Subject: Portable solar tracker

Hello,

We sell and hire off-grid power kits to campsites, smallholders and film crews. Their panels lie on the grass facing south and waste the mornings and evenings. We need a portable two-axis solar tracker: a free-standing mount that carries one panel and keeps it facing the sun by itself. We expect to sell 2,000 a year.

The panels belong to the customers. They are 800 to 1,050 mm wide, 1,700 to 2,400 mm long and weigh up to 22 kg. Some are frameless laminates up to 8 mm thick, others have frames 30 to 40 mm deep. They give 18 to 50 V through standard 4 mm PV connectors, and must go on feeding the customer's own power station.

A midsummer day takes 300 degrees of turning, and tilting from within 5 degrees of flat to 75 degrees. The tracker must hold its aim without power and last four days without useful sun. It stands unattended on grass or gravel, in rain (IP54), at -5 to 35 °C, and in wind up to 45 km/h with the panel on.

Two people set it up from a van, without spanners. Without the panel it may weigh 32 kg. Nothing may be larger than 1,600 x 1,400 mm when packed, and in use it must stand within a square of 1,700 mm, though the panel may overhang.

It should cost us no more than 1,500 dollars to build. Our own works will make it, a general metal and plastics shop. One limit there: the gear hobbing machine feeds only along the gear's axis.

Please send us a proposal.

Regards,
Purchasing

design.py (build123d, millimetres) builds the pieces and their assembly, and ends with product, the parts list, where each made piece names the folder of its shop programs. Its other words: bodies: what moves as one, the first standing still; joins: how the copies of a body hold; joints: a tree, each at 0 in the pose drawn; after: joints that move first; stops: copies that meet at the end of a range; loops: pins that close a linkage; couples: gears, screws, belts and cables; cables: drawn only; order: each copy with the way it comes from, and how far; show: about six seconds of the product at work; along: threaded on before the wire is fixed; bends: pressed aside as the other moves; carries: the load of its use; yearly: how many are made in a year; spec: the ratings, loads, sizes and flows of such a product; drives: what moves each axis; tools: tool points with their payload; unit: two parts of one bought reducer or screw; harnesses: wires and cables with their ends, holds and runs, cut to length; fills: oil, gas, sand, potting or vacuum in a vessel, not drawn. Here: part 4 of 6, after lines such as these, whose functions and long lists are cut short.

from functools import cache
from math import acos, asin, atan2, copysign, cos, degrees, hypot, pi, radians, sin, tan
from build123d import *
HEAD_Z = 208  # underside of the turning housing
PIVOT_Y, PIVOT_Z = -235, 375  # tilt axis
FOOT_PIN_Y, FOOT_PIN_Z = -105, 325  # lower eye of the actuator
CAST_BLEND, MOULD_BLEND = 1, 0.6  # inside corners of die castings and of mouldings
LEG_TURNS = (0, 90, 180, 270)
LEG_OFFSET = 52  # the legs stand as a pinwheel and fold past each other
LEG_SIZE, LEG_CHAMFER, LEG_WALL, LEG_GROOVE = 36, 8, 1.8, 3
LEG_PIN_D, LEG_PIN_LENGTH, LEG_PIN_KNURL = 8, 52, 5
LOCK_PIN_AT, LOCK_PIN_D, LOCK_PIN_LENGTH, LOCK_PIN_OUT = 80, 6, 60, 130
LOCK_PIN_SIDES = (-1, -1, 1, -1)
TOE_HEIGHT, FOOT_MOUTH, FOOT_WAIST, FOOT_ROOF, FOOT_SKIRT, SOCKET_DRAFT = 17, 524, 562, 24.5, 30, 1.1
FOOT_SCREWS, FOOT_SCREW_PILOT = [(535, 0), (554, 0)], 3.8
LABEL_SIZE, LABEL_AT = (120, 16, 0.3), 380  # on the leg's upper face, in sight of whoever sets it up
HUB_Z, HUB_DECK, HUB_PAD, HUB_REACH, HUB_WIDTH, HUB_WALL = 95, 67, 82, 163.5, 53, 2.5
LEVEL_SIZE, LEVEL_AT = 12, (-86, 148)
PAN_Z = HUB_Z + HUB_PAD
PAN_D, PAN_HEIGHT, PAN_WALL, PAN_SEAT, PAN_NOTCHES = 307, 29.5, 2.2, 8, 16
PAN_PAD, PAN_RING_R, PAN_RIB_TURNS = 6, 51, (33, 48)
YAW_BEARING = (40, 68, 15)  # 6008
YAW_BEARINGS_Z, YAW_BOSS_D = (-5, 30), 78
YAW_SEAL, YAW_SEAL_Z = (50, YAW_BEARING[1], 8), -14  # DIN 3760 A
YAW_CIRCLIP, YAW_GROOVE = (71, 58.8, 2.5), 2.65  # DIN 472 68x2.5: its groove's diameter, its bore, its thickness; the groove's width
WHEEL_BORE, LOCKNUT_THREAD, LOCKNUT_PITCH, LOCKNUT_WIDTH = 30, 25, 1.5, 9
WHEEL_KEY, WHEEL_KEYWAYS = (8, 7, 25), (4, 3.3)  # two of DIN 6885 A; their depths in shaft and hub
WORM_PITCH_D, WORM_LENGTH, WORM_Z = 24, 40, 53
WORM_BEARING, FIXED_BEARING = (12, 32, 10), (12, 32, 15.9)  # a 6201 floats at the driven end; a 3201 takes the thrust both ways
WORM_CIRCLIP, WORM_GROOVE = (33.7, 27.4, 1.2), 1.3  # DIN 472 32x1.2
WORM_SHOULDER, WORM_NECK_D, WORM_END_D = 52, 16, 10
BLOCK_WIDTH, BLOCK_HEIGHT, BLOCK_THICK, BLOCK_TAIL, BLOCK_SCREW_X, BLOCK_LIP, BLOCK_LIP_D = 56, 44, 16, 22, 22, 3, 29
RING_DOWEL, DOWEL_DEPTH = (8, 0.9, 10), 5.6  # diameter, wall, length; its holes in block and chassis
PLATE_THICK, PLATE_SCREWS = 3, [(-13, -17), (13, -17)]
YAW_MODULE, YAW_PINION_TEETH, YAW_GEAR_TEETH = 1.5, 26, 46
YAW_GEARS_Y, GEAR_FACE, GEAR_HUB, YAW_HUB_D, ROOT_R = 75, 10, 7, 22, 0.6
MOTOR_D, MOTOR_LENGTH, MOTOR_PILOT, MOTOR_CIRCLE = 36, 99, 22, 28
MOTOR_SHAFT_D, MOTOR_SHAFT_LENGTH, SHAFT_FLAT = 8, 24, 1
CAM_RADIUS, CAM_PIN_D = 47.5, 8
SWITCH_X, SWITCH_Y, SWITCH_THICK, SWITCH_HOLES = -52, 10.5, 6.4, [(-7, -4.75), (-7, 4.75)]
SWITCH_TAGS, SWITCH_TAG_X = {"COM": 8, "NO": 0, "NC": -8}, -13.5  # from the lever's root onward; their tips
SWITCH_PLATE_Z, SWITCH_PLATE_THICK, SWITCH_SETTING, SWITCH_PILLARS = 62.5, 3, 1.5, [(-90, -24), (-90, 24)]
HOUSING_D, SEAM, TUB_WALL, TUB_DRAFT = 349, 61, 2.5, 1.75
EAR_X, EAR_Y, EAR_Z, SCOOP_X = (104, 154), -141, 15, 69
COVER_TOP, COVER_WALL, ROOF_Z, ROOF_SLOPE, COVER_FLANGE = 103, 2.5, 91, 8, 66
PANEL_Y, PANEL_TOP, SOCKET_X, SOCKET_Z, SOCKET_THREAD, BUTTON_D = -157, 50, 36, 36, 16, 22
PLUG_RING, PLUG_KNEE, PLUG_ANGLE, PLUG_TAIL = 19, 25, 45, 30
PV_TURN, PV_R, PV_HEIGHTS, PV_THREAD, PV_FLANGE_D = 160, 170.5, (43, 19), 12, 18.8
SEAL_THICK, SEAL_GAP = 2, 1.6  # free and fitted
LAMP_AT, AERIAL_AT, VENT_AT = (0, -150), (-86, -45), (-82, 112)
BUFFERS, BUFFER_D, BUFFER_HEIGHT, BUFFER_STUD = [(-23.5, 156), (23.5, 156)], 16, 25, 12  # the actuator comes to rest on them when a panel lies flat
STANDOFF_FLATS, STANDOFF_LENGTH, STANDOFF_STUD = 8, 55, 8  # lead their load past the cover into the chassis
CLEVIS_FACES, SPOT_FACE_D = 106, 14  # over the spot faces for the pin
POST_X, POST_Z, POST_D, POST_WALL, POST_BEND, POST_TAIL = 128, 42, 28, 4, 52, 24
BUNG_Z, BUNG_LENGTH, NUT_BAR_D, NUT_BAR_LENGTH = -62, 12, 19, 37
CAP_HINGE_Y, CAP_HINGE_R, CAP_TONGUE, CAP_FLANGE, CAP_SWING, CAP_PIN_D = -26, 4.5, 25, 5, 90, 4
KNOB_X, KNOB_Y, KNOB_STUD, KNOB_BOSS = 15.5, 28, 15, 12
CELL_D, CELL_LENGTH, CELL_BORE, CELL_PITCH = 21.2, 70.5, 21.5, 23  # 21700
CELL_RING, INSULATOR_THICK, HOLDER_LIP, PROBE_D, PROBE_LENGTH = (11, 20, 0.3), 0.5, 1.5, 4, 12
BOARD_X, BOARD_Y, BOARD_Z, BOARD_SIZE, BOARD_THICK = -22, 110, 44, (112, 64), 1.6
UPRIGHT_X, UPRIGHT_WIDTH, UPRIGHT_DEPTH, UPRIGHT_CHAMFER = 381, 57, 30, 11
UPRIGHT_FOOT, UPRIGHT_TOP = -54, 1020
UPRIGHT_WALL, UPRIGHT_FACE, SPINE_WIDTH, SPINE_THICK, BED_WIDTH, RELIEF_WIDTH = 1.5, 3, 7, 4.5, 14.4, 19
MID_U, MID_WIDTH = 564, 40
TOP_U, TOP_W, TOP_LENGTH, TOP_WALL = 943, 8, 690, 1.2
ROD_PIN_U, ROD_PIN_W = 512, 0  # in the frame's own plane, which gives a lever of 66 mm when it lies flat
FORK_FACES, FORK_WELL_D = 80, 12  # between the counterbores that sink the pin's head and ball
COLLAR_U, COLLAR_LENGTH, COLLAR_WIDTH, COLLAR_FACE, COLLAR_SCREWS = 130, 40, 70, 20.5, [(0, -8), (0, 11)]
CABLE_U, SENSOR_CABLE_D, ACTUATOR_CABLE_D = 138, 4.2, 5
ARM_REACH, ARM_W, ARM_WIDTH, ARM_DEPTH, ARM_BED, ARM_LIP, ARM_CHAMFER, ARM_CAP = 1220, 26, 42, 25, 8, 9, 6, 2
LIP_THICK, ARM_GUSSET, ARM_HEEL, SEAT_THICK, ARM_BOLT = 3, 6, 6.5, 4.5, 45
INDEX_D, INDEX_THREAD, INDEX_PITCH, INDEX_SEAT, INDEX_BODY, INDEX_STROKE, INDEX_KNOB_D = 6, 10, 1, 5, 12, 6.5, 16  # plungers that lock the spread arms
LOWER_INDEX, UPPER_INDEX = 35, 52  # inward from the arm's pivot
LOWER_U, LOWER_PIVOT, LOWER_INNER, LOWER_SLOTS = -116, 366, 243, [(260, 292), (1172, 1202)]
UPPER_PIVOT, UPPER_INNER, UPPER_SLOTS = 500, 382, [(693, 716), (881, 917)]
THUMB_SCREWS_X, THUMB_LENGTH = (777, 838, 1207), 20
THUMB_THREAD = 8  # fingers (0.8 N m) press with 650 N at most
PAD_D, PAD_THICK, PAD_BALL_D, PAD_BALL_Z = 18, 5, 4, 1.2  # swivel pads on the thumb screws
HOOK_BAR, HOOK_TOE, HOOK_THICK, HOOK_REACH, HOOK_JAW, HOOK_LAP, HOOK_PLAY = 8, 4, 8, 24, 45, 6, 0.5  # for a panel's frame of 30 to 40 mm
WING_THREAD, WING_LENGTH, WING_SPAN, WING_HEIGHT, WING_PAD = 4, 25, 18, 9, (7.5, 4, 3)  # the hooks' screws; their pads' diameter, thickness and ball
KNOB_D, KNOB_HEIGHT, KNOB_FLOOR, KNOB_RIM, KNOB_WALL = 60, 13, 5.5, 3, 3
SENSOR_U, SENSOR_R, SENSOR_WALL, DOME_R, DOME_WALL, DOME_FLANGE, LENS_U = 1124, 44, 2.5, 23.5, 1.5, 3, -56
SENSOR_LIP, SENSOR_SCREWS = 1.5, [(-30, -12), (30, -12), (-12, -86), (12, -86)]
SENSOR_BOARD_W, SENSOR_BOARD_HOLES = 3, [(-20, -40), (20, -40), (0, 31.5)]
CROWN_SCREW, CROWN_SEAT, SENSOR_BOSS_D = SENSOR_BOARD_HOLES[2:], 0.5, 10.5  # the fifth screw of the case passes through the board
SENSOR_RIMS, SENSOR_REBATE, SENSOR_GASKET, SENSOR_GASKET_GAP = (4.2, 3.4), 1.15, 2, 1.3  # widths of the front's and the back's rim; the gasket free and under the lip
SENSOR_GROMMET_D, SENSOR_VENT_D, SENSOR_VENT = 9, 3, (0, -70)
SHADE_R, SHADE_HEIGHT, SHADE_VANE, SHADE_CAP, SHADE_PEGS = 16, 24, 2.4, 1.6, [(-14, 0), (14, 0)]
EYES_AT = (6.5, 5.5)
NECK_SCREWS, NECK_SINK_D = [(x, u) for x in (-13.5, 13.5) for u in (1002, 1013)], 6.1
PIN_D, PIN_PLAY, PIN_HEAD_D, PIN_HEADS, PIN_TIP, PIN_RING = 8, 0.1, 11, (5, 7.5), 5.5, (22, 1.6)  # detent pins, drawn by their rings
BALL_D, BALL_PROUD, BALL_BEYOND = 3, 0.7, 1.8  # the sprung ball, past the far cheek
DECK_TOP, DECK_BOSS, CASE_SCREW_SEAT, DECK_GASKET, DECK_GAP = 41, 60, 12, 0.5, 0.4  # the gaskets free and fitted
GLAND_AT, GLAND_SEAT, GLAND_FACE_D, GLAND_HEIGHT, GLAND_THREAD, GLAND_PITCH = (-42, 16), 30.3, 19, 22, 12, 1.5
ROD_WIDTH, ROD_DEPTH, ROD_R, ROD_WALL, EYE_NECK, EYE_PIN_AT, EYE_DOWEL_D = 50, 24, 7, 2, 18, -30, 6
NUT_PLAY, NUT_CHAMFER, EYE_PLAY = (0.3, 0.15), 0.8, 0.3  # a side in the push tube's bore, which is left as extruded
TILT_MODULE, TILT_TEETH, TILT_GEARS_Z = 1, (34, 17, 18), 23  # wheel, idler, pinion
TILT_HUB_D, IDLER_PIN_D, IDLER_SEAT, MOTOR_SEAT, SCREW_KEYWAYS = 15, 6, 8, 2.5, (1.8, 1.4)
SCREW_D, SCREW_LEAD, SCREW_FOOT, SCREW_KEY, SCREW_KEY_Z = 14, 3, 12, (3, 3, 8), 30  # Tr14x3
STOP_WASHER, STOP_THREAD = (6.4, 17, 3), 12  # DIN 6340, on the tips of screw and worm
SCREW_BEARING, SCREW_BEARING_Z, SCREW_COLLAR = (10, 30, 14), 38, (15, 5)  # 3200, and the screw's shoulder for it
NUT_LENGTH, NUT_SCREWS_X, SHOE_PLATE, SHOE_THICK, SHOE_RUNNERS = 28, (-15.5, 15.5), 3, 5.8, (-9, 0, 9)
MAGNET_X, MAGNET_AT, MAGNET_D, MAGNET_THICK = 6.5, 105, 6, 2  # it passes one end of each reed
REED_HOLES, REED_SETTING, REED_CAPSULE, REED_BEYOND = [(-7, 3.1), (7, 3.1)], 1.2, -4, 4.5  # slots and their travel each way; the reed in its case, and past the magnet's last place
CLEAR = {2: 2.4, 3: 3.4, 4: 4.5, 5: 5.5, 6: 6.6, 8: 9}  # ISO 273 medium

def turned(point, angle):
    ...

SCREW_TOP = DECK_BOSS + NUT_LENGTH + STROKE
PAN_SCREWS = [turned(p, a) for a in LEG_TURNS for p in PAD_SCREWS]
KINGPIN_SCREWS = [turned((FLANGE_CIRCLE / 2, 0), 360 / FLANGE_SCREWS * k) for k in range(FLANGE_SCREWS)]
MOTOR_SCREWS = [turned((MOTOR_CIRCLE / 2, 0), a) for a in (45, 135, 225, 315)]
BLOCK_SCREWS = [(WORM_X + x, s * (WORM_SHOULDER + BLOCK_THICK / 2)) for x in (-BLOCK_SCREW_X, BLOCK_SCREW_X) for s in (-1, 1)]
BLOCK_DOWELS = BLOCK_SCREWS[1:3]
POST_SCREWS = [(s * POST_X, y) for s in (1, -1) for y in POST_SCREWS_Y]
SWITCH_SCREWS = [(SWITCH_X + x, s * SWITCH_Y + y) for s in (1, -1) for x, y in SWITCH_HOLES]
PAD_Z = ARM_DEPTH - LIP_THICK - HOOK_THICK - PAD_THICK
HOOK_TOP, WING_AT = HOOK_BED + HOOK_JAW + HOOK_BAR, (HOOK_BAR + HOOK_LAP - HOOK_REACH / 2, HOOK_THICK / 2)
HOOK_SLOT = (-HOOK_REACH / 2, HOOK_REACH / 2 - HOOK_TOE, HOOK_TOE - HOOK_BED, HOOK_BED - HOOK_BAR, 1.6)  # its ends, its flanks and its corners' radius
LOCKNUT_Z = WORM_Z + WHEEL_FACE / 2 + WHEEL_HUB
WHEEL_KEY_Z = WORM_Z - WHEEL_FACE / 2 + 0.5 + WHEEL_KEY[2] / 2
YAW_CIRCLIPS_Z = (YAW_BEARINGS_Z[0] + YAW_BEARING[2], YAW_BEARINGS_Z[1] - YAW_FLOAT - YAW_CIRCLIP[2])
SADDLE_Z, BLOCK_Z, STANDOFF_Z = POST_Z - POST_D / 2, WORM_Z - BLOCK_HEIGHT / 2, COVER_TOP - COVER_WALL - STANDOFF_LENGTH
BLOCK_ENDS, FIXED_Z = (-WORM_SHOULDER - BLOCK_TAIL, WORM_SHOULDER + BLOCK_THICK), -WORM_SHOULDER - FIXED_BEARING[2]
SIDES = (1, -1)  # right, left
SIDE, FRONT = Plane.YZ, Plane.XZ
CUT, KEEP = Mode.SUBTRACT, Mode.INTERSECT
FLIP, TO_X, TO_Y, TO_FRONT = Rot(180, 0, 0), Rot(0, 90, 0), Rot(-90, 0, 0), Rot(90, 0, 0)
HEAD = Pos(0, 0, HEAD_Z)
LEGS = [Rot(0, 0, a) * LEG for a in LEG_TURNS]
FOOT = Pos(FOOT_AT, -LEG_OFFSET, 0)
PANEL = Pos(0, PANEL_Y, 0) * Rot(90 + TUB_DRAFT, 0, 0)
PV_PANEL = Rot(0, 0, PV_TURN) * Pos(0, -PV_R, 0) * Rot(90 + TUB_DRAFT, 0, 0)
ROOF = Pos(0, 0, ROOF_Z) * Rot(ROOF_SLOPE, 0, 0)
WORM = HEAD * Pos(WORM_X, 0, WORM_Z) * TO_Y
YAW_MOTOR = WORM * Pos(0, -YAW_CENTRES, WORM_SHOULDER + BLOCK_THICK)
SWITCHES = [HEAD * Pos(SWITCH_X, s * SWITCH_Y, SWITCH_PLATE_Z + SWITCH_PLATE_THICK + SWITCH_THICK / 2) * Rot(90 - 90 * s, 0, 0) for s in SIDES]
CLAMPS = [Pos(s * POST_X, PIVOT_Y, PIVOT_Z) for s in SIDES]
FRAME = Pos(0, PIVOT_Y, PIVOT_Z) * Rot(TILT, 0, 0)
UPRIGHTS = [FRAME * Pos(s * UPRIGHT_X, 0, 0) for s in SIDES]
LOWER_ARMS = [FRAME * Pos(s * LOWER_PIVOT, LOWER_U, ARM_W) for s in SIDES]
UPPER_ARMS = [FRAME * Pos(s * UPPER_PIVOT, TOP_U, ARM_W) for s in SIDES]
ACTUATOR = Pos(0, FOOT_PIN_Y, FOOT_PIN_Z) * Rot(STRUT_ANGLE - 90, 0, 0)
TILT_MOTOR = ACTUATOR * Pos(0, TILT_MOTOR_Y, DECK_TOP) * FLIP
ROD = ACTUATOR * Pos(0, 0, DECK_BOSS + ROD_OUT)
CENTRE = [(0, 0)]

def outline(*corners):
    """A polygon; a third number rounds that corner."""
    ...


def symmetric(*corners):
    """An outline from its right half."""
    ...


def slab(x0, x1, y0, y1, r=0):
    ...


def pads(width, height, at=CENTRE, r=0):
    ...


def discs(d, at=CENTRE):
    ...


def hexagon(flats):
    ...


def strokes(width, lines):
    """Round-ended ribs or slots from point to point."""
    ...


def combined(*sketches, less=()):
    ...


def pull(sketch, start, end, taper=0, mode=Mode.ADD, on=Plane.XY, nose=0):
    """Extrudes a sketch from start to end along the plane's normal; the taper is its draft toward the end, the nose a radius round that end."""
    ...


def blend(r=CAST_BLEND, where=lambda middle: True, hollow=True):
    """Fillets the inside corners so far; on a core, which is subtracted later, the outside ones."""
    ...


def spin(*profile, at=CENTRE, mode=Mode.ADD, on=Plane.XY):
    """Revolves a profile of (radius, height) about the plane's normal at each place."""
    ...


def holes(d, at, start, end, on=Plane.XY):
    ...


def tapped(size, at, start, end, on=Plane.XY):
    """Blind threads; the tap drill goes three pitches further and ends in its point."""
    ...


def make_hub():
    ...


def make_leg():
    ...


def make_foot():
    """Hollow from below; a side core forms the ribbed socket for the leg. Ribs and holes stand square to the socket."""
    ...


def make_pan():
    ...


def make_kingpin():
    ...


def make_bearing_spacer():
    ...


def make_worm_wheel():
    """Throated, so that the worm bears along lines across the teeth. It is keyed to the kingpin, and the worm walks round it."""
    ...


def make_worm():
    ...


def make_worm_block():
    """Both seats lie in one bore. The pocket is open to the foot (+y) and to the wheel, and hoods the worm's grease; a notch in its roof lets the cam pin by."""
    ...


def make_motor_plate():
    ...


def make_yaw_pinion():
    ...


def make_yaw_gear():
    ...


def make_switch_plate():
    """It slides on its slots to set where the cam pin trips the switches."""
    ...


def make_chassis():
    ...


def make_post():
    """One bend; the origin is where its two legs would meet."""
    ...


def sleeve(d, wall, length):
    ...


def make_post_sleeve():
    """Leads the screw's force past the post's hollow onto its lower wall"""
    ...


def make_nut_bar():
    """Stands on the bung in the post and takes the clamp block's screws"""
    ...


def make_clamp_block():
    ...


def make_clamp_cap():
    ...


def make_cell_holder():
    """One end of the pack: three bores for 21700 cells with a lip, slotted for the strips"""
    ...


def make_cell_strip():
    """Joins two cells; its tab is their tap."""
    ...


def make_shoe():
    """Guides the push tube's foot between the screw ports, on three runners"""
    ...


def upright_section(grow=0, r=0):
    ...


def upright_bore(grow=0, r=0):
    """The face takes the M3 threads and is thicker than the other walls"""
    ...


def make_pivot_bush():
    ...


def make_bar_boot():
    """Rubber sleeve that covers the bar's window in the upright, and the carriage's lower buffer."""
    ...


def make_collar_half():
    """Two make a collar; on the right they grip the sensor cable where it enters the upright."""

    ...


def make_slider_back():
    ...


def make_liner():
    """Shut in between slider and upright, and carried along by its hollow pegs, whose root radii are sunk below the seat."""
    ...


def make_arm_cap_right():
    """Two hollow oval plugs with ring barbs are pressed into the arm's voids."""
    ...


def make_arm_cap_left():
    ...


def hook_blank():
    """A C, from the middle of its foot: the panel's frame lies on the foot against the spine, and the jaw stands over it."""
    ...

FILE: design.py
def make_panel_hook():
    """Stored flat in the arm's channel under a thumb screw. In use its slot goes over the lip, that screw locks its toe there, and its own wing screw clamps the panel's frame"""
    with BuildPart() as p:
        add(hook_blank())
        pull(slab(*HOOK_SLOT), 0, HOOK_THICK, mode=CUT)
        holes(WING_THREAD, [WING_AT], -HOOK_TOP, HOOK_BAR - HOOK_TOP, FRONT)
    return p.part


def knob_bolt():
    return Pos(0, 0, KNOB_FLOOR) * hex_bolt(8, ARM_BOLT)


def make_arm_knob():
    """A fluted wheel, moulded over the head of its ISO 4017 M8 bolt."""
    r, floor = KNOB_D / 2, KNOB_HEIGHT - KNOB_WALL
    with BuildPart() as p:
        spin((0, 0), (8.5, 0), (11, floor), (r - 2.8, floor), (r - 2.6, KNOB_RIM), (r, KNOB_RIM), (r - 0.3, KNOB_HEIGHT, 2), (0, KNOB_HEIGHT))
        pull(strokes(1.5, [(turned((8, 0), 60 * k), turned((r - 2, 0), 60 * k)) for k in range(6)]), floor, 4, 1)
        blend(0.8)
        pull(discs(5, [turned((r + 1.6, 0), 15 * k + 7.5) for k in range(24)]), KNOB_HEIGHT, 2, 1, CUT)
        add(knob_bolt(), mode=CUT)
    return p.part


# ================================================================ sun sensor
def sensor_plan(inset):
    r, neck = SENSOR_R - inset, UPRIGHT_WIDTH / 2 - inset
    return combined(discs(2 * r), symmetric((neck, UPRIGHT_TOP - SENSOR_U - 20), (neck, -72 + inset / 3, 4), (r, -50 + inset / 3, 4), (r, 0)))


def sensor_rim(inset):
    end = UPRIGHT_TOP - SENSOR_U
    return combined(sensor_plan(inset), less=[slab(-60, 60, end - 30, end + inset)])


def sensor_body(inset):
    half, rim = UPRIGHT_DEPTH / 2 - inset, 5.5 - 0.4 * inset
    with BuildPart() as p:
        loft([(Pos(0, 0, z) * sensor_plan(inset + step)).face() for z, step in ((0, 0), (rim, 0.15), (half, half - rim - 1))], ruled=True)
        pull(slab(-60, 60, UPRIGHT_TOP - SENSOR_U + inset, 60), 0, 20, 1, KEEP)
    return p.part


def sensor_shell(rim, *bosses):
    """The rim is widened for the gasket. Each row of bosses is (diameter, places, their free end)."""
    floor = UPRIGHT_DEPTH / 2 - SENSOR_WALL
    with BuildPart() as room:
        add(sensor_body(SENSOR_WALL))
        blend(MOULD_BLEND, lambda middle: middle.Z > 0.1, hollow=False)
        pull(sensor_rim(rim), 0, floor + 1, 1, KEEP)
        for d, places, end in bosses:
            spin((0, end), (d / 2 - 0.2, end), (d / 2, floor, MOULD_BLEND), (d / 2 + 0.7, floor), (d / 2 + 0.7, floor + 1), (0, floor + 1), at=places, mode=CUT)
    with BuildPart() as p:
        add(sensor_body(0))
        add(room.part, mode=CUT)
    return p.part


def sensor_grip():
    """Cuts the notch in which the two halves squeeze the cable's grommet."""
    holes(SENSOR_GROMMET_D, CENTRE, SENSOR_U - UPRIGHT_TOP - 5, SENSOR_U - UPRIGHT_TOP + 1, FRONT)


def make_sensor_front():
    face, end = UPRIGHT_DEPTH / 2, UPRIGHT_TOP - SENSOR_U
    neck = [(x, u - SENSOR_U) for x, u in NECK_SCREWS]
    with BuildPart() as tongue:  # goes into the upright
        pull(combined(upright_section(), less=[upright_bore(-SENSOR_WALL, 1)]), -end - 2, 30 - end, on=FRONT)
        pull(slab(-30, 30, end - 0.4, end + 2), face, 0, 1)
        pull(upright_bore(-0.02), -end - 2, 30 - end, mode=KEEP, on=FRONT)
        pull(discs(6.6, neck), face - UPRIGHT_FACE - 2, 4, 1)
        pull(slab(-SPINE_WIDTH / 2 - 1, SPINE_WIDTH / 2 + 1, end - 30, end + 0.3), face, face - UPRIGHT_FACE - SENSOR_WALL - 0.5, 1, CUT)
        pull(slab(-23, 23, end - 25, end + 1.5), 0, face, 1, KEEP)
    with BuildPart() as p:
        add([sensor_shell(SENSOR_RIMS[0], (5.8, SENSOR_SCREWS, 0), (5.8, SENSOR_BOARD_HOLES, SENSOR_BOARD_W + BOARD_THICK)), tongue.part])
        pull(combined(sensor_rim(SENSOR_REBATE), less=[sensor_rim(SENSOR_RIMS[0] + 1)]), 0, SENSOR_LIP + SENSOR_GASKET_GAP, 1, CUT)  # takes the gasket and the back's lip
        sensor_grip()
        pull(discs(2.45, SENSOR_SCREWS + SENSOR_BOARD_HOLES), 0, face - 2, 0.6, CUT)
        holes(2.3, neck, 0, face)
        holes(2 * DOME_R + 0.2, CENTRE, face - SENSOR_WALL, face)
        holes(8, [(0, LENS_U)], face - SENSOR_WALL, face)
    return p.part


def make_sensor_back():
    """Built face up"""
    face = UPRIGHT_DEPTH / 2
    with BuildPart() as p:
        add(sensor_shell(SENSOR_RIMS[1], (SENSOR_BOSS_D, SENSOR_SCREWS + CROWN_SCREW, 0)))
        pull(discs(SENSOR_BOSS_D - 0.4, CROWN_SCREW), 0, -SENSOR_BOARD_W, 1)
        pull(combined(sensor_rim(SENSOR_REBATE + 0.2), less=[sensor_rim(SENSOR_RIMS[1])]), 0, -SENSOR_LIP, 2)  # the lip that presses into the gasket
        sensor_grip()
        for places, seat in ((SENSOR_SCREWS, SENSOR_WALL), (CROWN_SCREW, CROWN_SEAT)):
            pull(discs(6.6, places), face, seat, 1, CUT)
            holes(3.2, places, -SENSOR_BOARD_W, seat)
        holes(SENSOR_VENT_D, [SENSOR_VENT], face - SENSOR_WALL, face)
    return p.part


def make_sensor_gasket():
    """Closed-cell EPDM, drawn at its free thickness; its two ends press on the cable's grommet"""
    gap = pads(SENSOR_GROMMET_D - 1.8, 20, [(0, UPRIGHT_TOP - SENSOR_U)])
    with BuildPart() as p:
        pull(combined(sensor_rim(SENSOR_REBATE + 0.05), less=[sensor_rim(SENSOR_RIMS[0]), gap]), 0, SENSOR_GASKET)
    return p.part


def make_dome():
    inner, flange = DOME_R - DOME_WALL, -SENSOR_WALL
    with BuildPart() as p:
        with BuildSketch(FRONT):
            with BuildLine():
                CenterArc((0, 0), DOME_R, 0, 90)
                CenterArc((0, 0), inner, 0, 90)
                Line((0, inner), (0, DOME_R))
                Polyline((DOME_R, 0), (DOME_R + 0.05, flange), (DOME_R + DOME_FLANGE, flange), (DOME_R + DOME_FLANGE + 0.05, flange - DOME_WALL), (inner + 0.1, flange - DOME_WALL), (inner, 0))
            make_face()
        revolve(axis=Axis.Z)
    return p.part


def make_shade():
    """Four vanes under a cap whose corners stand over the photodiodes' middles, so that its shadow's edges cross all four when the frame faces the sun."""
    eave = SHADE_HEIGHT - SHADE_CAP
    with BuildPart() as p:
        pull(combined(pads(2 * SHADE_R, SHADE_VANE), pads(SHADE_VANE, 2 * SHADE_R)), SHADE_HEIGHT, 0, 0.6)
        pull(pads(2 * EYES_AT[0], 2 * EYES_AT[1]), SHADE_HEIGHT, eave, 1)
        blend(MOULD_BLEND)
        pull(pads(1.8, 1.8, SHADE_PEGS, 0.3), 0, -2.5, 1)
    return p.part


def make_sensor_board():
    with BuildPart() as p:
        pull(symmetric((20, -66, 3), (26, -54, 3), (26, 22, 8), (10, 37, 4)), 0, BOARD_THICK)
        holes(3.2, SENSOR_BOARD_HOLES, 0, BOARD_THICK)
        holes(2.5, SHADE_PEGS, 0, BOARD_THICK)
    return p.part


# ================================================================ bought parts
def shank(size, length):
    return (0, -length), (size / 2 - 0.4, -length), (size / 2, 0.4 - length)


@cache
def cap_screw(size, length):
    """ISO 4762"""
    head, key = {3: (5.5, 2.5), 4: (7, 3), 5: (8.5, 4), 6: (10, 5)}[size]
    with BuildPart() as p:
        spin(*shank(size, length), (size / 2, 0), (head / 2, 0), (head / 2, 0.9 * size), (0.45 * head, size), (0, size))
        pull(hexagon(key), size, 0.45 * size, mode=CUT)
    return p.part


@cache
def button_screw(size, length):
    """ISO 7380"""
    head, key = {3: (5.7, 2), 4: (7.6, 2.5), 5: (9.5, 3), 6: (10.5, 4), 8: (14, 5)}[size]
    with BuildPart() as p:
        spin(*shank(size, length), (size / 2, 0), (head / 2, 0), (head / 2, 0.1 * size), (0.38 * head, 0.55 * size, 0.4 * size), (0, 0.55 * size))
        pull(hexagon(key), size, 0.15 * size, mode=CUT)
    return p.part


@cache
def flat_screw(size, length, head=1.12):
    """ISO 10642"""
    with BuildPart() as p:
        spin(*shank(size, length), (size / 2, (0.5 - head) * size), (head * size, 0), (0, 0))
        pull(hexagon({3: 2, 4: 2.5, 5: 3, 8: 5}[size]), 0, -0.44 * size, mode=CUT)
    return p.part


@cache
def pan_screw(size, length, pointed=False):
    """ISO 7045, or with a point, a tapping screw."""
    tip = ((0, -length), (0.1 * size, -length), (size / 2, 0.8 * size - length)) if pointed else shank(size, length)
    with BuildPart() as p:
        spin(*tip, (size / 2, 0), (0.95 * size, 0), (0.95 * size, 0.8 * size, 0.45 * size), (0, 0.8 * size))
        pull(combined(pads(size, 0.2 * size), pads(0.2 * size, size)), size, 0.35 * size, mode=CUT)
    return p.part


@cache
def hex_bolt(size, length):
    """ISO 4017, M8"""
    with BuildPart() as p:
        spin(*shank(size, length), (size / 2, 0), (0, 0))
        pull(hexagon(13), 0, 5.3)
    return p.part


@cache
def set_screw(size, length):
    """ISO 4026"""
    with BuildPart() as p:
        spin(*shank(size, length), (size / 2, 0), (0, 0))
        pull(hexagon(size / 2), 0, -size / 2, mode=CUT)
    return p.part


@cache
def dowel(d, length, way=1):
    """ISO 2338; also a threaded rod or a disc magnet."""
    with BuildPart() as p:
        pull(discs(d), 0, way * length)
        chamfer(p.edges().filter_by(GeomType.CIRCLE), 0.4)
    return p.part


@cache
def grip_pin(d, length, grip):
    """A pin that is knurled or grooved from z = 0 over that grip, its ridges as they sit in the hole."""
    ridge, shaft = d / 2 + 0.04, d / 2 - 0.01
    with BuildPart() as p:
        spin((0, 0), (ridge - 0.4, 0), (ridge, 0.4), (ridge, grip - 0.5), (shaft, grip), (shaft, length - 0.4), (shaft - 0.4, length), (0, length))
    return p.part


def washer(bore, d, thick):
    with BuildPart() as p:
        pull(combined(discs(d), less=[discs(bore)]), 0, thick)
    return p.part


@cache
def inner_ring(bore, d, width):
    r = (bore + 0.32 * (d - bore)) / 2
    with BuildPart() as p:
        spin((bore / 2, 0, 0.6), (r, 0), (r, width), (bore / 2, width, 0.6))
    return p.part


def outer_ring(bore, d, width):
    """With its balls and seals."""
    r = (bore + 0.32 * (d - bore)) / 2 + 0.03
    with BuildPart() as p:
        spin((r, 0.3), (d / 2 - 3, 0.3), (d / 2 - 3, 0), (d / 2, 0, 0.6), (d / 2, width, 0.6), (d / 2 - 3, width), (d / 2 - 3, width - 0.3), (r, width - 0.3))
    return p.part


def key_outline(key, at=0):
    reach = (key[2] - key[0]) / 2
    return strokes(key[0], [((0, at - reach), (0, at + reach))])


def parallel_key(key):
    """DIN 6885 A"""
    with BuildPart() as p:
        pull(key_outline(key), 0, key[1], on=SIDE)
    return p.part


def make_yaw_seal():
    """Radial shaft seal, DIN 3760 A, its open side toward the bearing."""
    bore, r, width = YAW_SEAL[0] / 2 - 0.3, YAW_SEAL[1] / 2 + 0.15, YAW_SEAL[2]
    with BuildPart() as p:
        spin((bore + 1.5, 0), (r, 0), (r, width - 0.7), (r - 0.5, width), (r - 2, width), (r - 2, 2), (bore + 3.3, 2), (bore + 3.3, width - 1), (bore + 1.3, width - 1), (bore, width - 2.3))
    return p.part


def make_thermistor():
    """Epoxy head of a 10 k NTC probe, its leads leaving on z = 0."""
    with BuildPart() as p:
        spin((0, 0), (PROBE_D / 2, 0), (PROBE_D / 2, PROBE_LENGTH, 1.5), (0, PROBE_LENGTH))
    return p.part


def make_locknut():
    """KMK 5; its locking insert is left out"""
    with BuildPart() as p:
        spin((LOCKNUT_THREAD / 2, 0), (19, 0), (19, LOCKNUT_WIDTH - 2), (16, LOCKNUT_WIDTH), (LOCKNUT_THREAD / 2, LOCKNUT_WIDTH))
        pull(pads(5, 5, [turned((19.5, 0), a) for a in LEG_TURNS]), 0, LOCKNUT_WIDTH, mode=CUT)
    return p.part


def make_gear_nut():
    """ISO 7040, M8"""
    with BuildPart() as p:
        pull(hexagon(13), 0, 6.8)
        pull(discs(12.2), 6.8, 9.2, nose=0.9)
        holes(8, CENTRE, 0, 9.2)
    return p.part


def make_dome_nut():
    """DIN 1587, M4"""
    with BuildPart() as p:
        pull(hexagon(7), 0, 3.2)
        spin((0, 3.2), (3.3, 3.2), (3.3, 8, 3.1), (0, 8))
        holes(4, CENTRE, 0, 5.5)
    return p.part


def circlip(d, bore, thick):
    """DIN 472, sprung into its groove; the pliers take it by the holes at its ends."""
    band = (d - bore) / 2
    with BuildPart() as p:
        pull(combined(discs(d), less=[discs(bore), slab(0, d, -band, band)]), 0, thick)
        holes(0.4 * band, [turned(((d + bore) / 4, 0), s * 18) for s in SIDES], 0, thick)
    return p.part


@cache
def make_motor_case():
    """Planetary gearmotor, its face on z = 0."""
    r = MOTOR_D / 2
    with BuildPart() as p:
        spin((MOTOR_SHAFT_D / 2 + 0.02, 2), (MOTOR_PILOT / 2, 2), (MOTOR_PILOT / 2, 0), (r, 0), (r, -42), (r - 0.2, -42), (r - 0.2, 3 - MOTOR_LENGTH, 1.5), (6.5, 3 - MOTOR_LENGTH),
             (6.5, -MOTOR_LENGTH), (0, -MOTOR_LENGTH), (0, -12), (MOTOR_SHAFT_D / 2 + 0.02, -12))
        holes(3, MOTOR_SCREWS, 0, -7)
    return p.part


@cache
def make_motor_shaft():
    with BuildPart() as p:
        pull(discs(MOTOR_SHAFT_D - 0.02), -11.9, MOTOR_SHAFT_LENGTH)
        pull(slab(MOTOR_SHAFT_D / 2 - SHAFT_FLAT, 6, -5, 5), 6, MOTOR_SHAFT_LENGTH, mode=CUT)
    return p.part


def make_lead_screw():
    """Whirled Tr14x3 with a collar and machined ends, its thread plain."""
    r, shoulder, collar = SCREW_BEARING[0] / 2, SCREW_BEARING_Z + SCREW_BEARING[2], SCREW_COLLAR[0] / 2
    start = shoulder + SCREW_COLLAR[1]
    with BuildPart() as p:
        spin((0, SCREW_FOOT), (4, SCREW_FOOT), (4, TILT_GEARS_Z + 1), (r, TILT_GEARS_Z + 1), (r, shoulder), (collar, shoulder), (collar, start), (SCREW_D / 2, start),
             (SCREW_D / 2, SCREW_TOP - 1.5), (SCREW_D / 2 - 1.5, SCREW_TOP), (0, SCREW_TOP))
        pull(key_outline(SCREW_KEY, SCREW_KEY_Z), r - SCREW_KEYWAYS[0], r, mode=CUT, on=SIDE)
        tapped(6, CENTRE, SCREW_TOP, SCREW_TOP - STOP_THREAD)
    return p.part


def make_lead_nut():
    """Slips into the push tube; the shoes' four screws place it."""
    width, depth = (size - 2 * (ROD_WALL + play) for size, play in zip((ROD_WIDTH, ROD_DEPTH), NUT_PLAY))
    with BuildPart() as p:
        pull(pads(width, depth, r=ROD_R - ROD_WALL + 0.5), 0, NUT_LENGTH)
        chamfer(p.edges().group_by(Axis.Z)[-1], NUT_CHAMFER)
        holes(SCREW_D + 0.1, CENTRE, 0, NUT_LENGTH)
        holes(4, [(x, NUT_LENGTH / 2) for x in NUT_SCREWS_X], -20, 20, FRONT)
    return p.part


def make_limit_switch():
    """Subminiature snap switch, its lever toward +x."""
    with BuildPart() as p:
        pull(slab(-10, 0, -9.9, 9.9, 0.5), -SWITCH_THICK / 2, SWITCH_THICK / 2)
        pull(pads(3.5, 0.5, [(SWITCH_TAG_X + 1.8, y) for y in SWITCH_TAGS.values()]), -1.4, 1.4)
        holes(CLEAR[2], SWITCH_HOLES, -5, 5)
    return p.part


def make_switch_lever():
    with BuildPart() as p:
        pull(outline((0, 9), (0, 7), (4.9, -9), (5.2, -9), (0.3, 7), (0.3, 9)), -1.8, 1.8)
    return p.part


def make_reed_switch():
    """The reed lies along x; the slots in the flange run along the stroke."""
    with BuildPart() as p:
        pull(slab(-11.5, 11.5, -7, 7, 1), 0, 3)
        pull(pads(23, 6, [(0, REED_CAPSULE)], 1), 3, 6)
        pull(strokes(3.2, [((x, y - REED_SETTING), (x, y + REED_SETTING)) for x, y in REED_HOLES]), 0, 3, mode=CUT)
    return p.part


def make_cell():
    with BuildPart() as p:
        r, half = CELL_D / 2, CELL_LENGTH / 2
        spin((0, -half), (r, -half, 0.6), (r, half - CELL_RING[2], 0.6), (7, half - CELL_RING[2]), (7, half - 0.8), (5, half - 0.8), (5, half), (0, half))
    return p.part


def panel_nut(thread, flats, height):
    with BuildPart() as p:
        pull(combined(hexagon(flats), less=[discs(thread)]), 0, height)
    return p.part


def socket_keys(turns, width):
    return strokes(width, [(turned((5.4, 0), a), turned((7, 0), a)) for a in turns])


def panel_socket(keys):
    with BuildPart() as p:
        spin((0, -16), (SOCKET_THREAD / 2, -16), (SOCKET_THREAD / 2, 0), (11.5, 0), (11.5, 3), (9, 3), (9, 13), (6, 13), (6, 4), (0, 4))
        pull(socket_keys(keys, 1.5), 4, 12.5)
    return p.part


def plug(keys):
    """Angled circular plug with a screwed coupling ring."""
    with BuildPart() as p:
        spin((0, 4.5), (5.9, 4.5), (5.9, 13), (9, 13), (9, 3.5), (12.5, 3.5, 1), (12.5, PLUG_RING, 2), (9.5, PLUG_RING), (9.5, PLUG_KNEE), (0, PLUG_KNEE))
        pull(socket_keys(keys, 1.8), 4, 13, mode=CUT)
        pull(discs(3, [turned((13.2, 0), 30 * k) for k in range(12)]), 3, PLUG_RING, mode=CUT)
        with Locations((0, 0, PLUG_KNEE)):
            Sphere(9.8)
        spin((0, 0), (9.5, 0), (9.5, 14), (8, 14), (8, 16), (9.5, 16), (9.5, PLUG_TAIL - 5), (6, PLUG_TAIL), (0, PLUG_TAIL), on=Plane(Pos(0, 0, PLUG_KNEE) * Rot(PLUG_ANGLE, 0, 0)))
    return p.part


def make_button():
    """22 mm device, IEC 60947-5-1"""
    with BuildPart() as p:
        spin((0, -26), (8, -26), (8, -18), (BUTTON_D / 2, -18), (BUTTON_D / 2, 0), (12.5, 0), (12.5, 1), (11, 2.5), (8.5, 2.5), (8.5, 1), (7.5, 1), (7.5, 3, 1), (0, 3))
    return p.part


def make_pv_male():
    """Panel connector of the 4 mm PV pattern: sleeve 12, mouth 9.7 x 5, bore 8.1 x 23."""
    with BuildPart() as p:
        spin((0, -16), (PV_THREAD / 2, -16), (PV_THREAD / 2, 0), (PV_FLANGE_D / 2, 0), (PV_FLANGE_D / 2, 8),
             (6, 8), (6, 32), (4.85, 32), (4.85, 27), (4.05, 27), (4.05, 9), (2, 9), (2, 18.5, 1), (0, 18.5))
    return p.part


def make_pv_female():
    """Panel connector of the 4 mm PV pattern: barrel 8 x 22.5, step 9.2 x 4.5, two latch arms."""
    with BuildPart() as p:
        spin((0, -16), (PV_THREAD / 2, -16), (PV_THREAD / 2, 0), (PV_FLANGE_D / 2, 0), (PV_FLANGE_D / 2, 10),
             (4.6, 10), (4.6, 14.5), (4, 14.5), (4, 32.5), (2.05, 32.5), (2.05, 14), (0, 14))
        for s in SIDES:
            pull(outline(*[(s * x, z) for x, z in ((6.8, 10), (8.2, 10), (8.2, 22), (9.2, 22), (7.8, 27), (6.8, 27))]), -2, 2, on=FRONT)
    return p.part


def make_lamp():
    with BuildPart() as p:
        spin((0, -9), (4, -9), (4, 0), (6, 0), (6, 2), (4, 2), (4, 7.5, 3.5), (0, 7.5))
    return p.part


def make_lens():
    with BuildPart() as p:
        spin((0, -7), (3.95, -7), (3.95, 0), (5.5, 0), (5.5, 1.2, 1), (0, 1.2))
    return p.part


def make_aerial():
    """Bulkhead stub, folded flat over the cover."""
    with BuildPart() as p:
        spin((0, -9), (3.15, -9), (3.15, 0), (6, 0), (6, 13.5, 2), (0, 13.5))
        spin((0, 0), (4, 0), (3.5, 50, 2), (0, 50), at=[(0, 8.5)], on=SIDE)
    return p.part


def make_vent():
    with BuildPart() as p:
        spin((3, -8), (6, -8), (6, 0), (20, 0), (20, 0.8), (14, 2), (0, 2), (0, 0.8), (3, 0.8))
    return p.part


@cache
def make_breather():
    with BuildPart() as p:
        pull(discs(12), 0, 0.3)
    return p.part


def make_stow_buffer():
    """Rubber buffer on an M5 stud."""
    with BuildPart() as p:
        spin(*shank(5, BUFFER_STUD), (2.5, 0), (BUFFER_D / 2, 0), (BUFFER_D / 2, BUFFER_HEIGHT, 6), (0, BUFFER_HEIGHT))
    return p.part


def make_standoff():
    """Hexagon spacer, M5 male and female."""
    with BuildPart() as p:
        pull(hexagon(STANDOFF_FLATS), 0, STANDOFF_LENGTH)
        spin(*shank(5, STANDOFF_STUD), (2.5, 0), (0, 0))
        holes(5, CENTRE, STANDOFF_LENGTH, STANDOFF_LENGTH - 10)
    return p.part


def make_gland():
    """M12 x 1.5"""
    with BuildPart() as p:
        spin((0, -8), (6, -8), (6, 5.5), (8.35, 5.5), (8.35, 16.5), (6, GLAND_HEIGHT), (0, GLAND_HEIGHT))
        pull(hexagon(15), 0, 3.5)
        holes(ACTUATOR_CABLE_D, CENTRE, -8, GLAND_HEIGHT)
    return p.part


def grommet(bore, hole, length, flange, height):
    """A rubber sleeve with one flange, a little over its hole."""
    seat = hole / 2 + 0.15
    with BuildPart() as p:
        spin((bore / 2, -length), (seat, -length), (seat, 0), (flange / 2, 0), (flange / 2, height, 0.6 * height), (bore / 2, height))
    return p.part


def make_post_bung():
    """Keeps rain from running down the post into the housing."""
    bore = POST_D / 2 - POST_WALL
    with BuildPart() as p:
        spin((0, -BUNG_LENGTH), (bore - 0.5, -BUNG_LENGTH), (bore + 0.3, 3 - BUNG_LENGTH), (bore + 0.3, 0), (0, 0))
    return p.part


def flat_seal(bore, d):
    """Rubber washer under the flange of a part in the housing's wall, squeezed by a fifth."""
    with BuildPart() as p:
        pull(combined(discs(d), less=[discs(bore)]), -SEAL_GAP, SEAL_THICK - SEAL_GAP)
    return p.part


def make_lock_pin():
    """Detent pin with a flat grip; its sprung ball stands beyond the hub's far wall and is left off"""
    with BuildPart() as p:
        spin(*shank(LOCK_PIN_D, LOCK_PIN_LENGTH), (LOCK_PIN_D / 2, 1), (0, 1))
        pull(pads(21, 5, r=2), 0, 9, 4)
    return p.part


def detent_pin(grip, high):
    """Quick-release pin, its shoulder on z = 0; the ring lies folded toward +y, and the ball's spring is inside."""
    r, head, end, (ring, wire) = (PIN_D - PIN_PLAY) / 2, PIN_HEAD_D / 2, grip + PIN_TIP, PIN_RING
    with BuildPart() as p:
        spin((0, -high), (head, -high, 0.6), (head, 0), (r, 0), (r, end - 1.2), (r - 0.8, end), (0, end))
        holes(BALL_D + 0.02, [(0, grip + BALL_BEYOND)], 0, -PIN_D, FRONT)
        with Locations((0, ring / 2, wire - high)):
            Torus(ring / 2, wire / 2)
    return p.part


def detent_ball(grip):
    with BuildPart() as p:
        with Locations((0, (PIN_D - BALL_D) / 2 + BALL_PROUD, grip + BALL_BEYOND)):
            Sphere(BALL_D / 2)
    return p.part


@cache
def make_plunger():
    """Body of an indexing plunger, its collar on z = 0; its spring is inside."""
    r, tip = INDEX_THREAD / 2, ARM_W - INDEX_SEAT - 0.5
    with BuildPart() as p:
        spin((0, -INDEX_BODY), (r, -INDEX_BODY), (r, tip - 0.6), (r - 0.6, tip), (0, tip))
        pull(hexagon(13), 0, -INDEX_BODY / 2)
        holes(INDEX_D + 0.02, CENTRE, -INDEX_BODY, tip)
    return p.part


@cache
def plunger_pin(ring):
    """Pulled by a ring or by a knob."""
    r, tip, back = INDEX_D / 2 - 0.01, ARM_W - INDEX_SEAT - 0.5 + INDEX_STROKE, -INDEX_BODY
    grip = [(0, back - 5), (4.5, back - 5, 1)] if ring else [(0, back - 14), (INDEX_KNOB_D / 2, back - 14, 2), (INDEX_KNOB_D / 2, back - 10, 1), (4.5, back - 7, 3)]
    with BuildPart() as p:
        spin(*grip, (4.5, back), (r, back), (r, tip - 0.8), (r - 0.8, tip), (0, tip))
        if ring:
            with Locations(Pos(0, 0, back - 13) * TO_FRONT):
                Torus(10.5, 1)
    return p.part


def make_leg_label():
    """Printed with the warning never to leave the tracker unstaked"""
    with BuildPart() as p:
        pull(pads(*LABEL_SIZE[:2], r=1), 0, LABEL_SIZE[2])
    return p.part


def make_level():
    with BuildPart() as p:
        pull(pads(LEVEL_SIZE, LEVEL_SIZE, r=1), 0, LEVEL_SIZE)
    return p.part


@cache
def hand_screw(size, length, d, height, neck=0, lobes=12):
    """A fluted plastic head on a steel stud, bearing on z = 0."""
    with BuildPart() as p:
        spin(*shank(size, length), (size / 2, 0), (0.85 * size, 0), (0.85 * size, neck + 0.5), (d / 2, neck + 0.4 * height), (d / 2, neck + height, 1), (0, neck + height))
        flute = 2 * d / lobes
        pull(discs(flute, [turned((d / 2 + 0.28 * flute, 0), 360 / lobes * (k + 0.5)) for k in range(lobes)]), neck, neck + height, mode=CUT)
    return p.part


def ball_end(d, length):
    """On the stud of the screw being built."""
    pull(discs(d - 1.2), d / 2 - length, 0)
    with Locations((0, 0, d / 2 - length)):
        add(Solid.make_sphere(d / 2))


def make_thumb_screw():
    with BuildPart() as p:
        add(hand_screw(THUMB_THREAD, THUMB_LENGTH - PAD_BALL_D, 22, 8))
        ball_end(PAD_BALL_D, THUMB_LENGTH)
    return p.part


def make_hook_screw():
    with BuildPart() as p:
        spin(*shank(WING_THREAD, WING_LENGTH - WING_PAD[2]), (WING_THREAD / 2, 0), (3.5, 0), (3, 4.5, 0.5), (0, 4.5))
        pull(symmetric((2.5, 0.5), (WING_SPAN / 2, 4, 2), (WING_SPAN / 2, WING_HEIGHT, 2), (4, WING_HEIGHT, 2), (2, 4)), -0.9, 0.9, on=FRONT)
        ball_end(WING_PAD[2], WING_LENGTH)
    return p.part


def swivel_pad(d, thick, ball):
    with BuildPart() as p:
        spin((0, 0), (ball + 0.5, 0), (d / 2, thick - 2), (d / 2, thick, 0.6), (0, thick))
        with Locations((0, 0, PAD_BALL_Z)):
            Sphere(ball / 2 + 0.02, mode=CUT)
        holes(ball - 0.25, CENTRE, 0, PAD_BALL_Z)
    return p.part


# ================================================================ assembly
def each(place, points, z, piece, turn=Rot(0, 0, 0)):
    return [place * Pos(*point, z) * turn * piece for point in points]


def handed(places, points, z, piece, turn=Rot(0, 0, 0)):
    """The same on the right and, mirrored, on the left."""
    return [copy for place, s in zip(places, SIDES) for copy in each(place, [(s * x, y) for x, y in points], z, piece, turn)]


OVER, ABOUT = Rot(0, 180, 0), Rot(0, 0, 180)
LOCK_PINS = [leg * Pos(LOCK_PIN_AT, s * (HUB_WIDTH / 2 - 0.35), 0) * Rot(-90 * s, 0, 0) for leg, s in zip(LEGS, LOCK_PIN_SIDES)]
FLOATING, FIXED, WORM_TIP = WORM * Pos(0, 0, WORM_SHOULDER), WORM * Pos(0, 0, FIXED_Z), WORM * Pos(0, 0, FIXED_Z) * FLIP
YAW_GEAR = WORM * Pos(0, 0, YAW_GEARS_Y) * Rot(0, 0, -90)
YAW_SHAFT = YAW_MOTOR * Rot(0, 0, -90 + 180 / YAW_PINION_TEETH)

YAW_PINION = YAW_SHAFT * Pos(0, 0, YAW_GEARS_Y - WORM_SHOULDER - BLOCK_THICK)
TILT_SHAFT = TILT_MOTOR * Rot(0, 0, 90 + 180 / TILT_TEETH[2])
TILT_PINION = TILT_SHAFT * Pos(0, 0, DECK_TOP - TILT_GEARS_Z - GEAR_FACE)
LEAD_SCREW = ACTUATOR * Rot(0, 0, 90)
PV_SOCKETS = [HEAD * PV_PANEL * Pos(0, z, SEAL_GAP) for z in PV_HEIGHTS]
BUTTON, LAMP, AERIAL = HEAD * PANEL * Pos(0, SOCKET_Z, SEAL_GAP), HEAD * ROOF * Pos(*LAMP_AT, SEAL_GAP), HEAD * ROOF * Pos(*AERIAL_AT, SEAL_GAP)
VENT = HEAD * Pos(*VENT_AT, COVER_TOP + SEAL_GAP)
CLAMP_KNOBS = [clamp * Pos(s * KNOB_X, KNOB_Y, CAP_FLANGE) for clamp in CLAMPS for s in SIDES]
SHOES = [ROD * Rot(0, 0, a) * Pos(0, -ROD_DEPTH / 2, NUT_LENGTH / 2) * TO_FRONT for a in (0, 180)]
MAGNET = ROD * Pos(MAGNET_X, -ROD_DEPTH / 2, MAGNET_AT) * TO_FRONT
COLLARS = [place * Pos(0, COLLAR_U, 0) * Rot(0, a, 0) for place in UPRIGHTS for a in (0, 180)]
FOOT_PIN, ROD_PIN = Pos(-CLEVIS_FACES / 2, FOOT_PIN_Y, FOOT_PIN_Z) * TO_X, FRAME * Pos(-FORK_FACES / 2, ROD_PIN_U, ROD_PIN_W) * Rot(-90, 0, 0) * TO_X
MIDDLE = FRAME * Pos(0, MID_U, 0)
THUMBS = [place * Pos(s * (x - pivot), 0, 0) * Rot(0, 0, turn)
          for arms, pivot, turn in ((LOWER_ARMS, LOWER_PIVOT, 0), (UPPER_ARMS, UPPER_PIVOT, 180)) for place, s in zip(arms, SIDES) for x in THUMB_SCREWS_X]
HOOKS = [THUMBS[3 * k + n] * Pos(0, 3.8, PAD_Z + PAD_THICK) * Rot(0, 0, s * turn) for k, s in enumerate((1, -1, -1, 1)) for n, turn in enumerate((90, -90))]  # each pair lies toe to toe
WING = Pos(WING_AT[0], HOOK_TOP + 1, WING_AT[1]) * TO_Y
PLUNGERS = [place * Pos(-s * index, 0, INDEX_SEAT - ARM_W) for arms, index in ((LOWER_ARMS, LOWER_INDEX), (UPPER_ARMS, UPPER_INDEX)) for place, s in zip(arms, SIDES)]


def on_flat(gear, bore, length):
    return gear * Pos(bore / 2 - SHAFT_FLAT + length, 0, GEAR_FACE + GEAR_HUB / 2) * TO_X


def arm_caps(s):
    """Places of the right (1) or left (-1) cap: lower arms, then upper arms, right before left."""
    ends = [(LOWER_U, LOWER_INNER, s, 0), (TOP_U, UPPER_INNER, -s, 180)]
    return [FRAME * Pos(side * (ARM_REACH - ARM_CAP if side == way else inner + ARM_CAP), u, ARM_W) * Rot(0, 0, turn) for u, inner, way, turn in ends for side in SIDES]


if __name__ == "__main__":
    leg, foot, lock_pin, post, block, cap = make_leg(), make_foot(), make_lock_pin(), make_post(), make_clamp_block(), make_clamp_cap()
    holder, strip, cell, shoe, bush = make_cell_holder(), make_cell_strip(), make_cell(), make_shoe(), make_pivot_bush()
    boot, collar, liner, slider_back, arm_knob = make_bar_boot(), make_collar_half(), make_liner(), make_slider_back(), make_arm_knob()
    cap_right, cap_left, nut_bar, thumb_screw = make_arm_cap_right(), make_arm_cap_left(), make_nut_bar(), make_thumb_screw()
    pad, hook, hook_screw, hook_pad = swivel_pad(PAD_D, PAD_THICK, PAD_BALL_D), make_panel_hook(), make_hook_screw(), swivel_pad(*WING_PAD)
    ear_face = EAR_Y + (SEAM - POST_Z) * tan(radians(TUB_DRAFT))
    assembly = Compound(children=[
        Pos(0, 0, HUB_Z) * make_hub(),  # Hub-1
        *[place * leg for place in LEGS],  # Leg
        *[Rot(0, 0, a) * FOOT * foot for a in LEG_TURNS],  # Foot
        *[copy for place in LEGS for copy in each(place, FOOT_SCREWS, -FOOT_SKIRT, pan_screw(4.8, 22, True), FLIP)],  # Foot screw
        *[place * Pos(0, -LEG_PIN_LENGTH / 2, 0) * TO_Y * grip_pin(LEG_PIN_D, LEG_PIN_LENGTH, LEG_PIN_KNURL) for place in LEGS],  # Leg pin
        *[place * lock_pin for place in LOCK_PINS],  # Lock pin
        *[place * Pos(LABEL_AT, 0, LEG_SIZE / 2) * make_leg_label() for place in LEGS],  # Leg label
        Pos(LEVEL_AT[0], LEG_OFFSET - HUB_WIDTH / 2, HUB_Z) * Rot(89, 0, 0) * Pos(0, LEVEL_AT[1] - HUB_Z) * make_level(),  # Spirit level-1
        Pos(0, 0, PAN_Z) * make_pan(),  # Pan-1
        *each(Pos(0, 0, PAN_Z), PAN_SCREWS, PAN_PAD, cap_screw(6, 16)),  # Pan screw
        Pos(0, 0, PAN_Z + PAN_SEAT) * make_kingpin(),  # Kingpin-1
        *each(Pos(0, 0, PAN_Z), KINGPIN_SCREWS, 0, flat_screw(8, 16), FLIP),  # Kingpin screw
        *[HEAD * Pos(0, 0, z) * inner_ring(*YAW_BEARING) for z in YAW_BEARINGS_Z],  # Yaw bearing inner
        *[HEAD * Pos(0, 0, z) * outer_ring(*YAW_BEARING) for z in YAW_BEARINGS_Z],  # Yaw bearing outer
        HEAD * Pos(0, 0, YAW_BEARINGS_Z[0] + YAW_BEARING[2]) * make_bearing_spacer(),  # Bearing spacer-1
        HEAD * Pos(0, 0, WORM_Z) * make_worm_wheel(),  # Worm wheel-1
        *[HEAD * Rot(0, 0, a) * Pos(WHEEL_BORE / 2 - WHEEL_KEYWAYS[0], 0, WHEEL_KEY_Z) * parallel_key(WHEEL_KEY) for a in (0, 180)],  # Wheel key
        HEAD * Pos(0, 0, LOCKNUT_Z) * make_locknut(),  # Locknut-1
        HEAD * Pos(CAM_RADIUS, 0, WORM_Z - 4) * dowel(CAM_PIN_D, 24),  # Cam pin-1
        HEAD * make_chassis(),  # Chassis-1
        *[HEAD * Pos(0, 0, z) * circlip(*YAW_CIRCLIP) for z in YAW_CIRCLIPS_Z],  # Yaw circlip
        HEAD * Pos(0, 0, YAW_SEAL_Z) * make_yaw_seal(),  # Yaw seal-1
        WORM * make_worm(),  # Worm-1
        WORM * make_worm_block(),  # Worm block-1
        *each(HEAD, BLOCK_DOWELS, BLOCK_Z - RING_DOWEL[2] / 2, sleeve(*RING_DOWEL)),  # Ring dowel
        FLOATING * inner_ring(*WORM_BEARING),  # Worm bearing inner-1
        FLOATING * outer_ring(*WORM_BEARING),  # Worm bearing outer-1
        FIXED * inner_ring(*FIXED_BEARING),  # Fixed bearing inner-1
        FIXED * outer_ring(*FIXED_BEARING),  # Fixed bearing outer-1
        WORM_TIP * circlip(*WORM_CIRCLIP),  # Worm circlip-1
        WORM_TIP * washer(*STOP_WASHER),  # Worm washer-1
        WORM_TIP * Pos(0, 0, STOP_WASHER[2]) * cap_screw(6, 12),  # Worm screw-1
        *each(HEAD, BLOCK_SCREWS, WORM_Z + BLOCK_HEIGHT / 2, button_screw(6, 60)),  # Block screw
        FLOATING * Pos(0, 0, BLOCK_THICK) * make_motor_plate(),  # Motor plate-1
        *each(FLOATING, PLATE_SCREWS, BLOCK_THICK + PLATE_THICK, button_screw(4, 10)),  # Motor plate screw
        YAW_MOTOR * make_motor_case(),  # Yaw motor-1
        YAW_SHAFT * make_motor_shaft(),  # Yaw motor shaft-1
        *each(YAW_MOTOR, MOTOR_SCREWS, PLATE_THICK, button_screw(3, 8)),  # Yaw motor screw
        YAW_PINION * make_yaw_pinion(),  # Yaw pinion-1
        YAW_GEAR * make_yaw_gear(),  # Yaw gear-1
        on_flat(YAW_GEAR, WORM_END_D, 6) * set_screw(4, 6),  # Gear set screw-1
        on_flat(YAW_PINION, MOTOR_SHAFT_D, 6) * set_screw(4, 6),  # Gear set screw-2
        HEAD * Pos(SWITCH_X, 0, SWITCH_PLATE_Z) * make_switch_plate(),  # Switch plate-1
        *each(HEAD, SWITCH_PILLARS, SWITCH_PLATE_Z + SWITCH_PLATE_THICK, button_screw(4, 10)),  # Switch plate screw
        *[place * make_limit_switch() for place in SWITCHES],  # Limit switch
        *[place * make_switch_lever() for place in SWITCHES],  # Switch lever
        *each(HEAD, SWITCH_SCREWS, SWITCH_PLATE_Z + SWITCH_PLATE_THICK + SWITCH_THICK, pan_screw(2, 10)),  # Switch screw
        *[Pos(s * POST_X, PIVOT_Y, HEAD_Z + POST_Z) * post for s in SIDES],  # Post
        *[place * Pos(0, 0, BUNG_Z) * make_post_bung() for place in CLAMPS],  # Post bung
        *[HEAD * Pos(s * POST_X, ear_face, POST_Z) * TO_FRONT * grommet(POST_D - 0.6, POST_D + 3, 3.5, 33.6, 2.5) for s in SIDES],  # Post grommet
        *each(HEAD, POST_SCREWS, SADDLE_Z + POST_WALL, make_post_sleeve()),  # Post sleeve
        *each(HEAD, POST_SCREWS, POST_Z + POST_D / 2, cap_screw(6, 40)),  # Post screw
        *[place * Pos(0, (POST_D - NUT_BAR_D) / 2 - POST_WALL, BUNG_Z) * nut_bar for place in CLAMPS],  # Nut bar
        *[place * block for place in CLAMPS],  # Clamp block
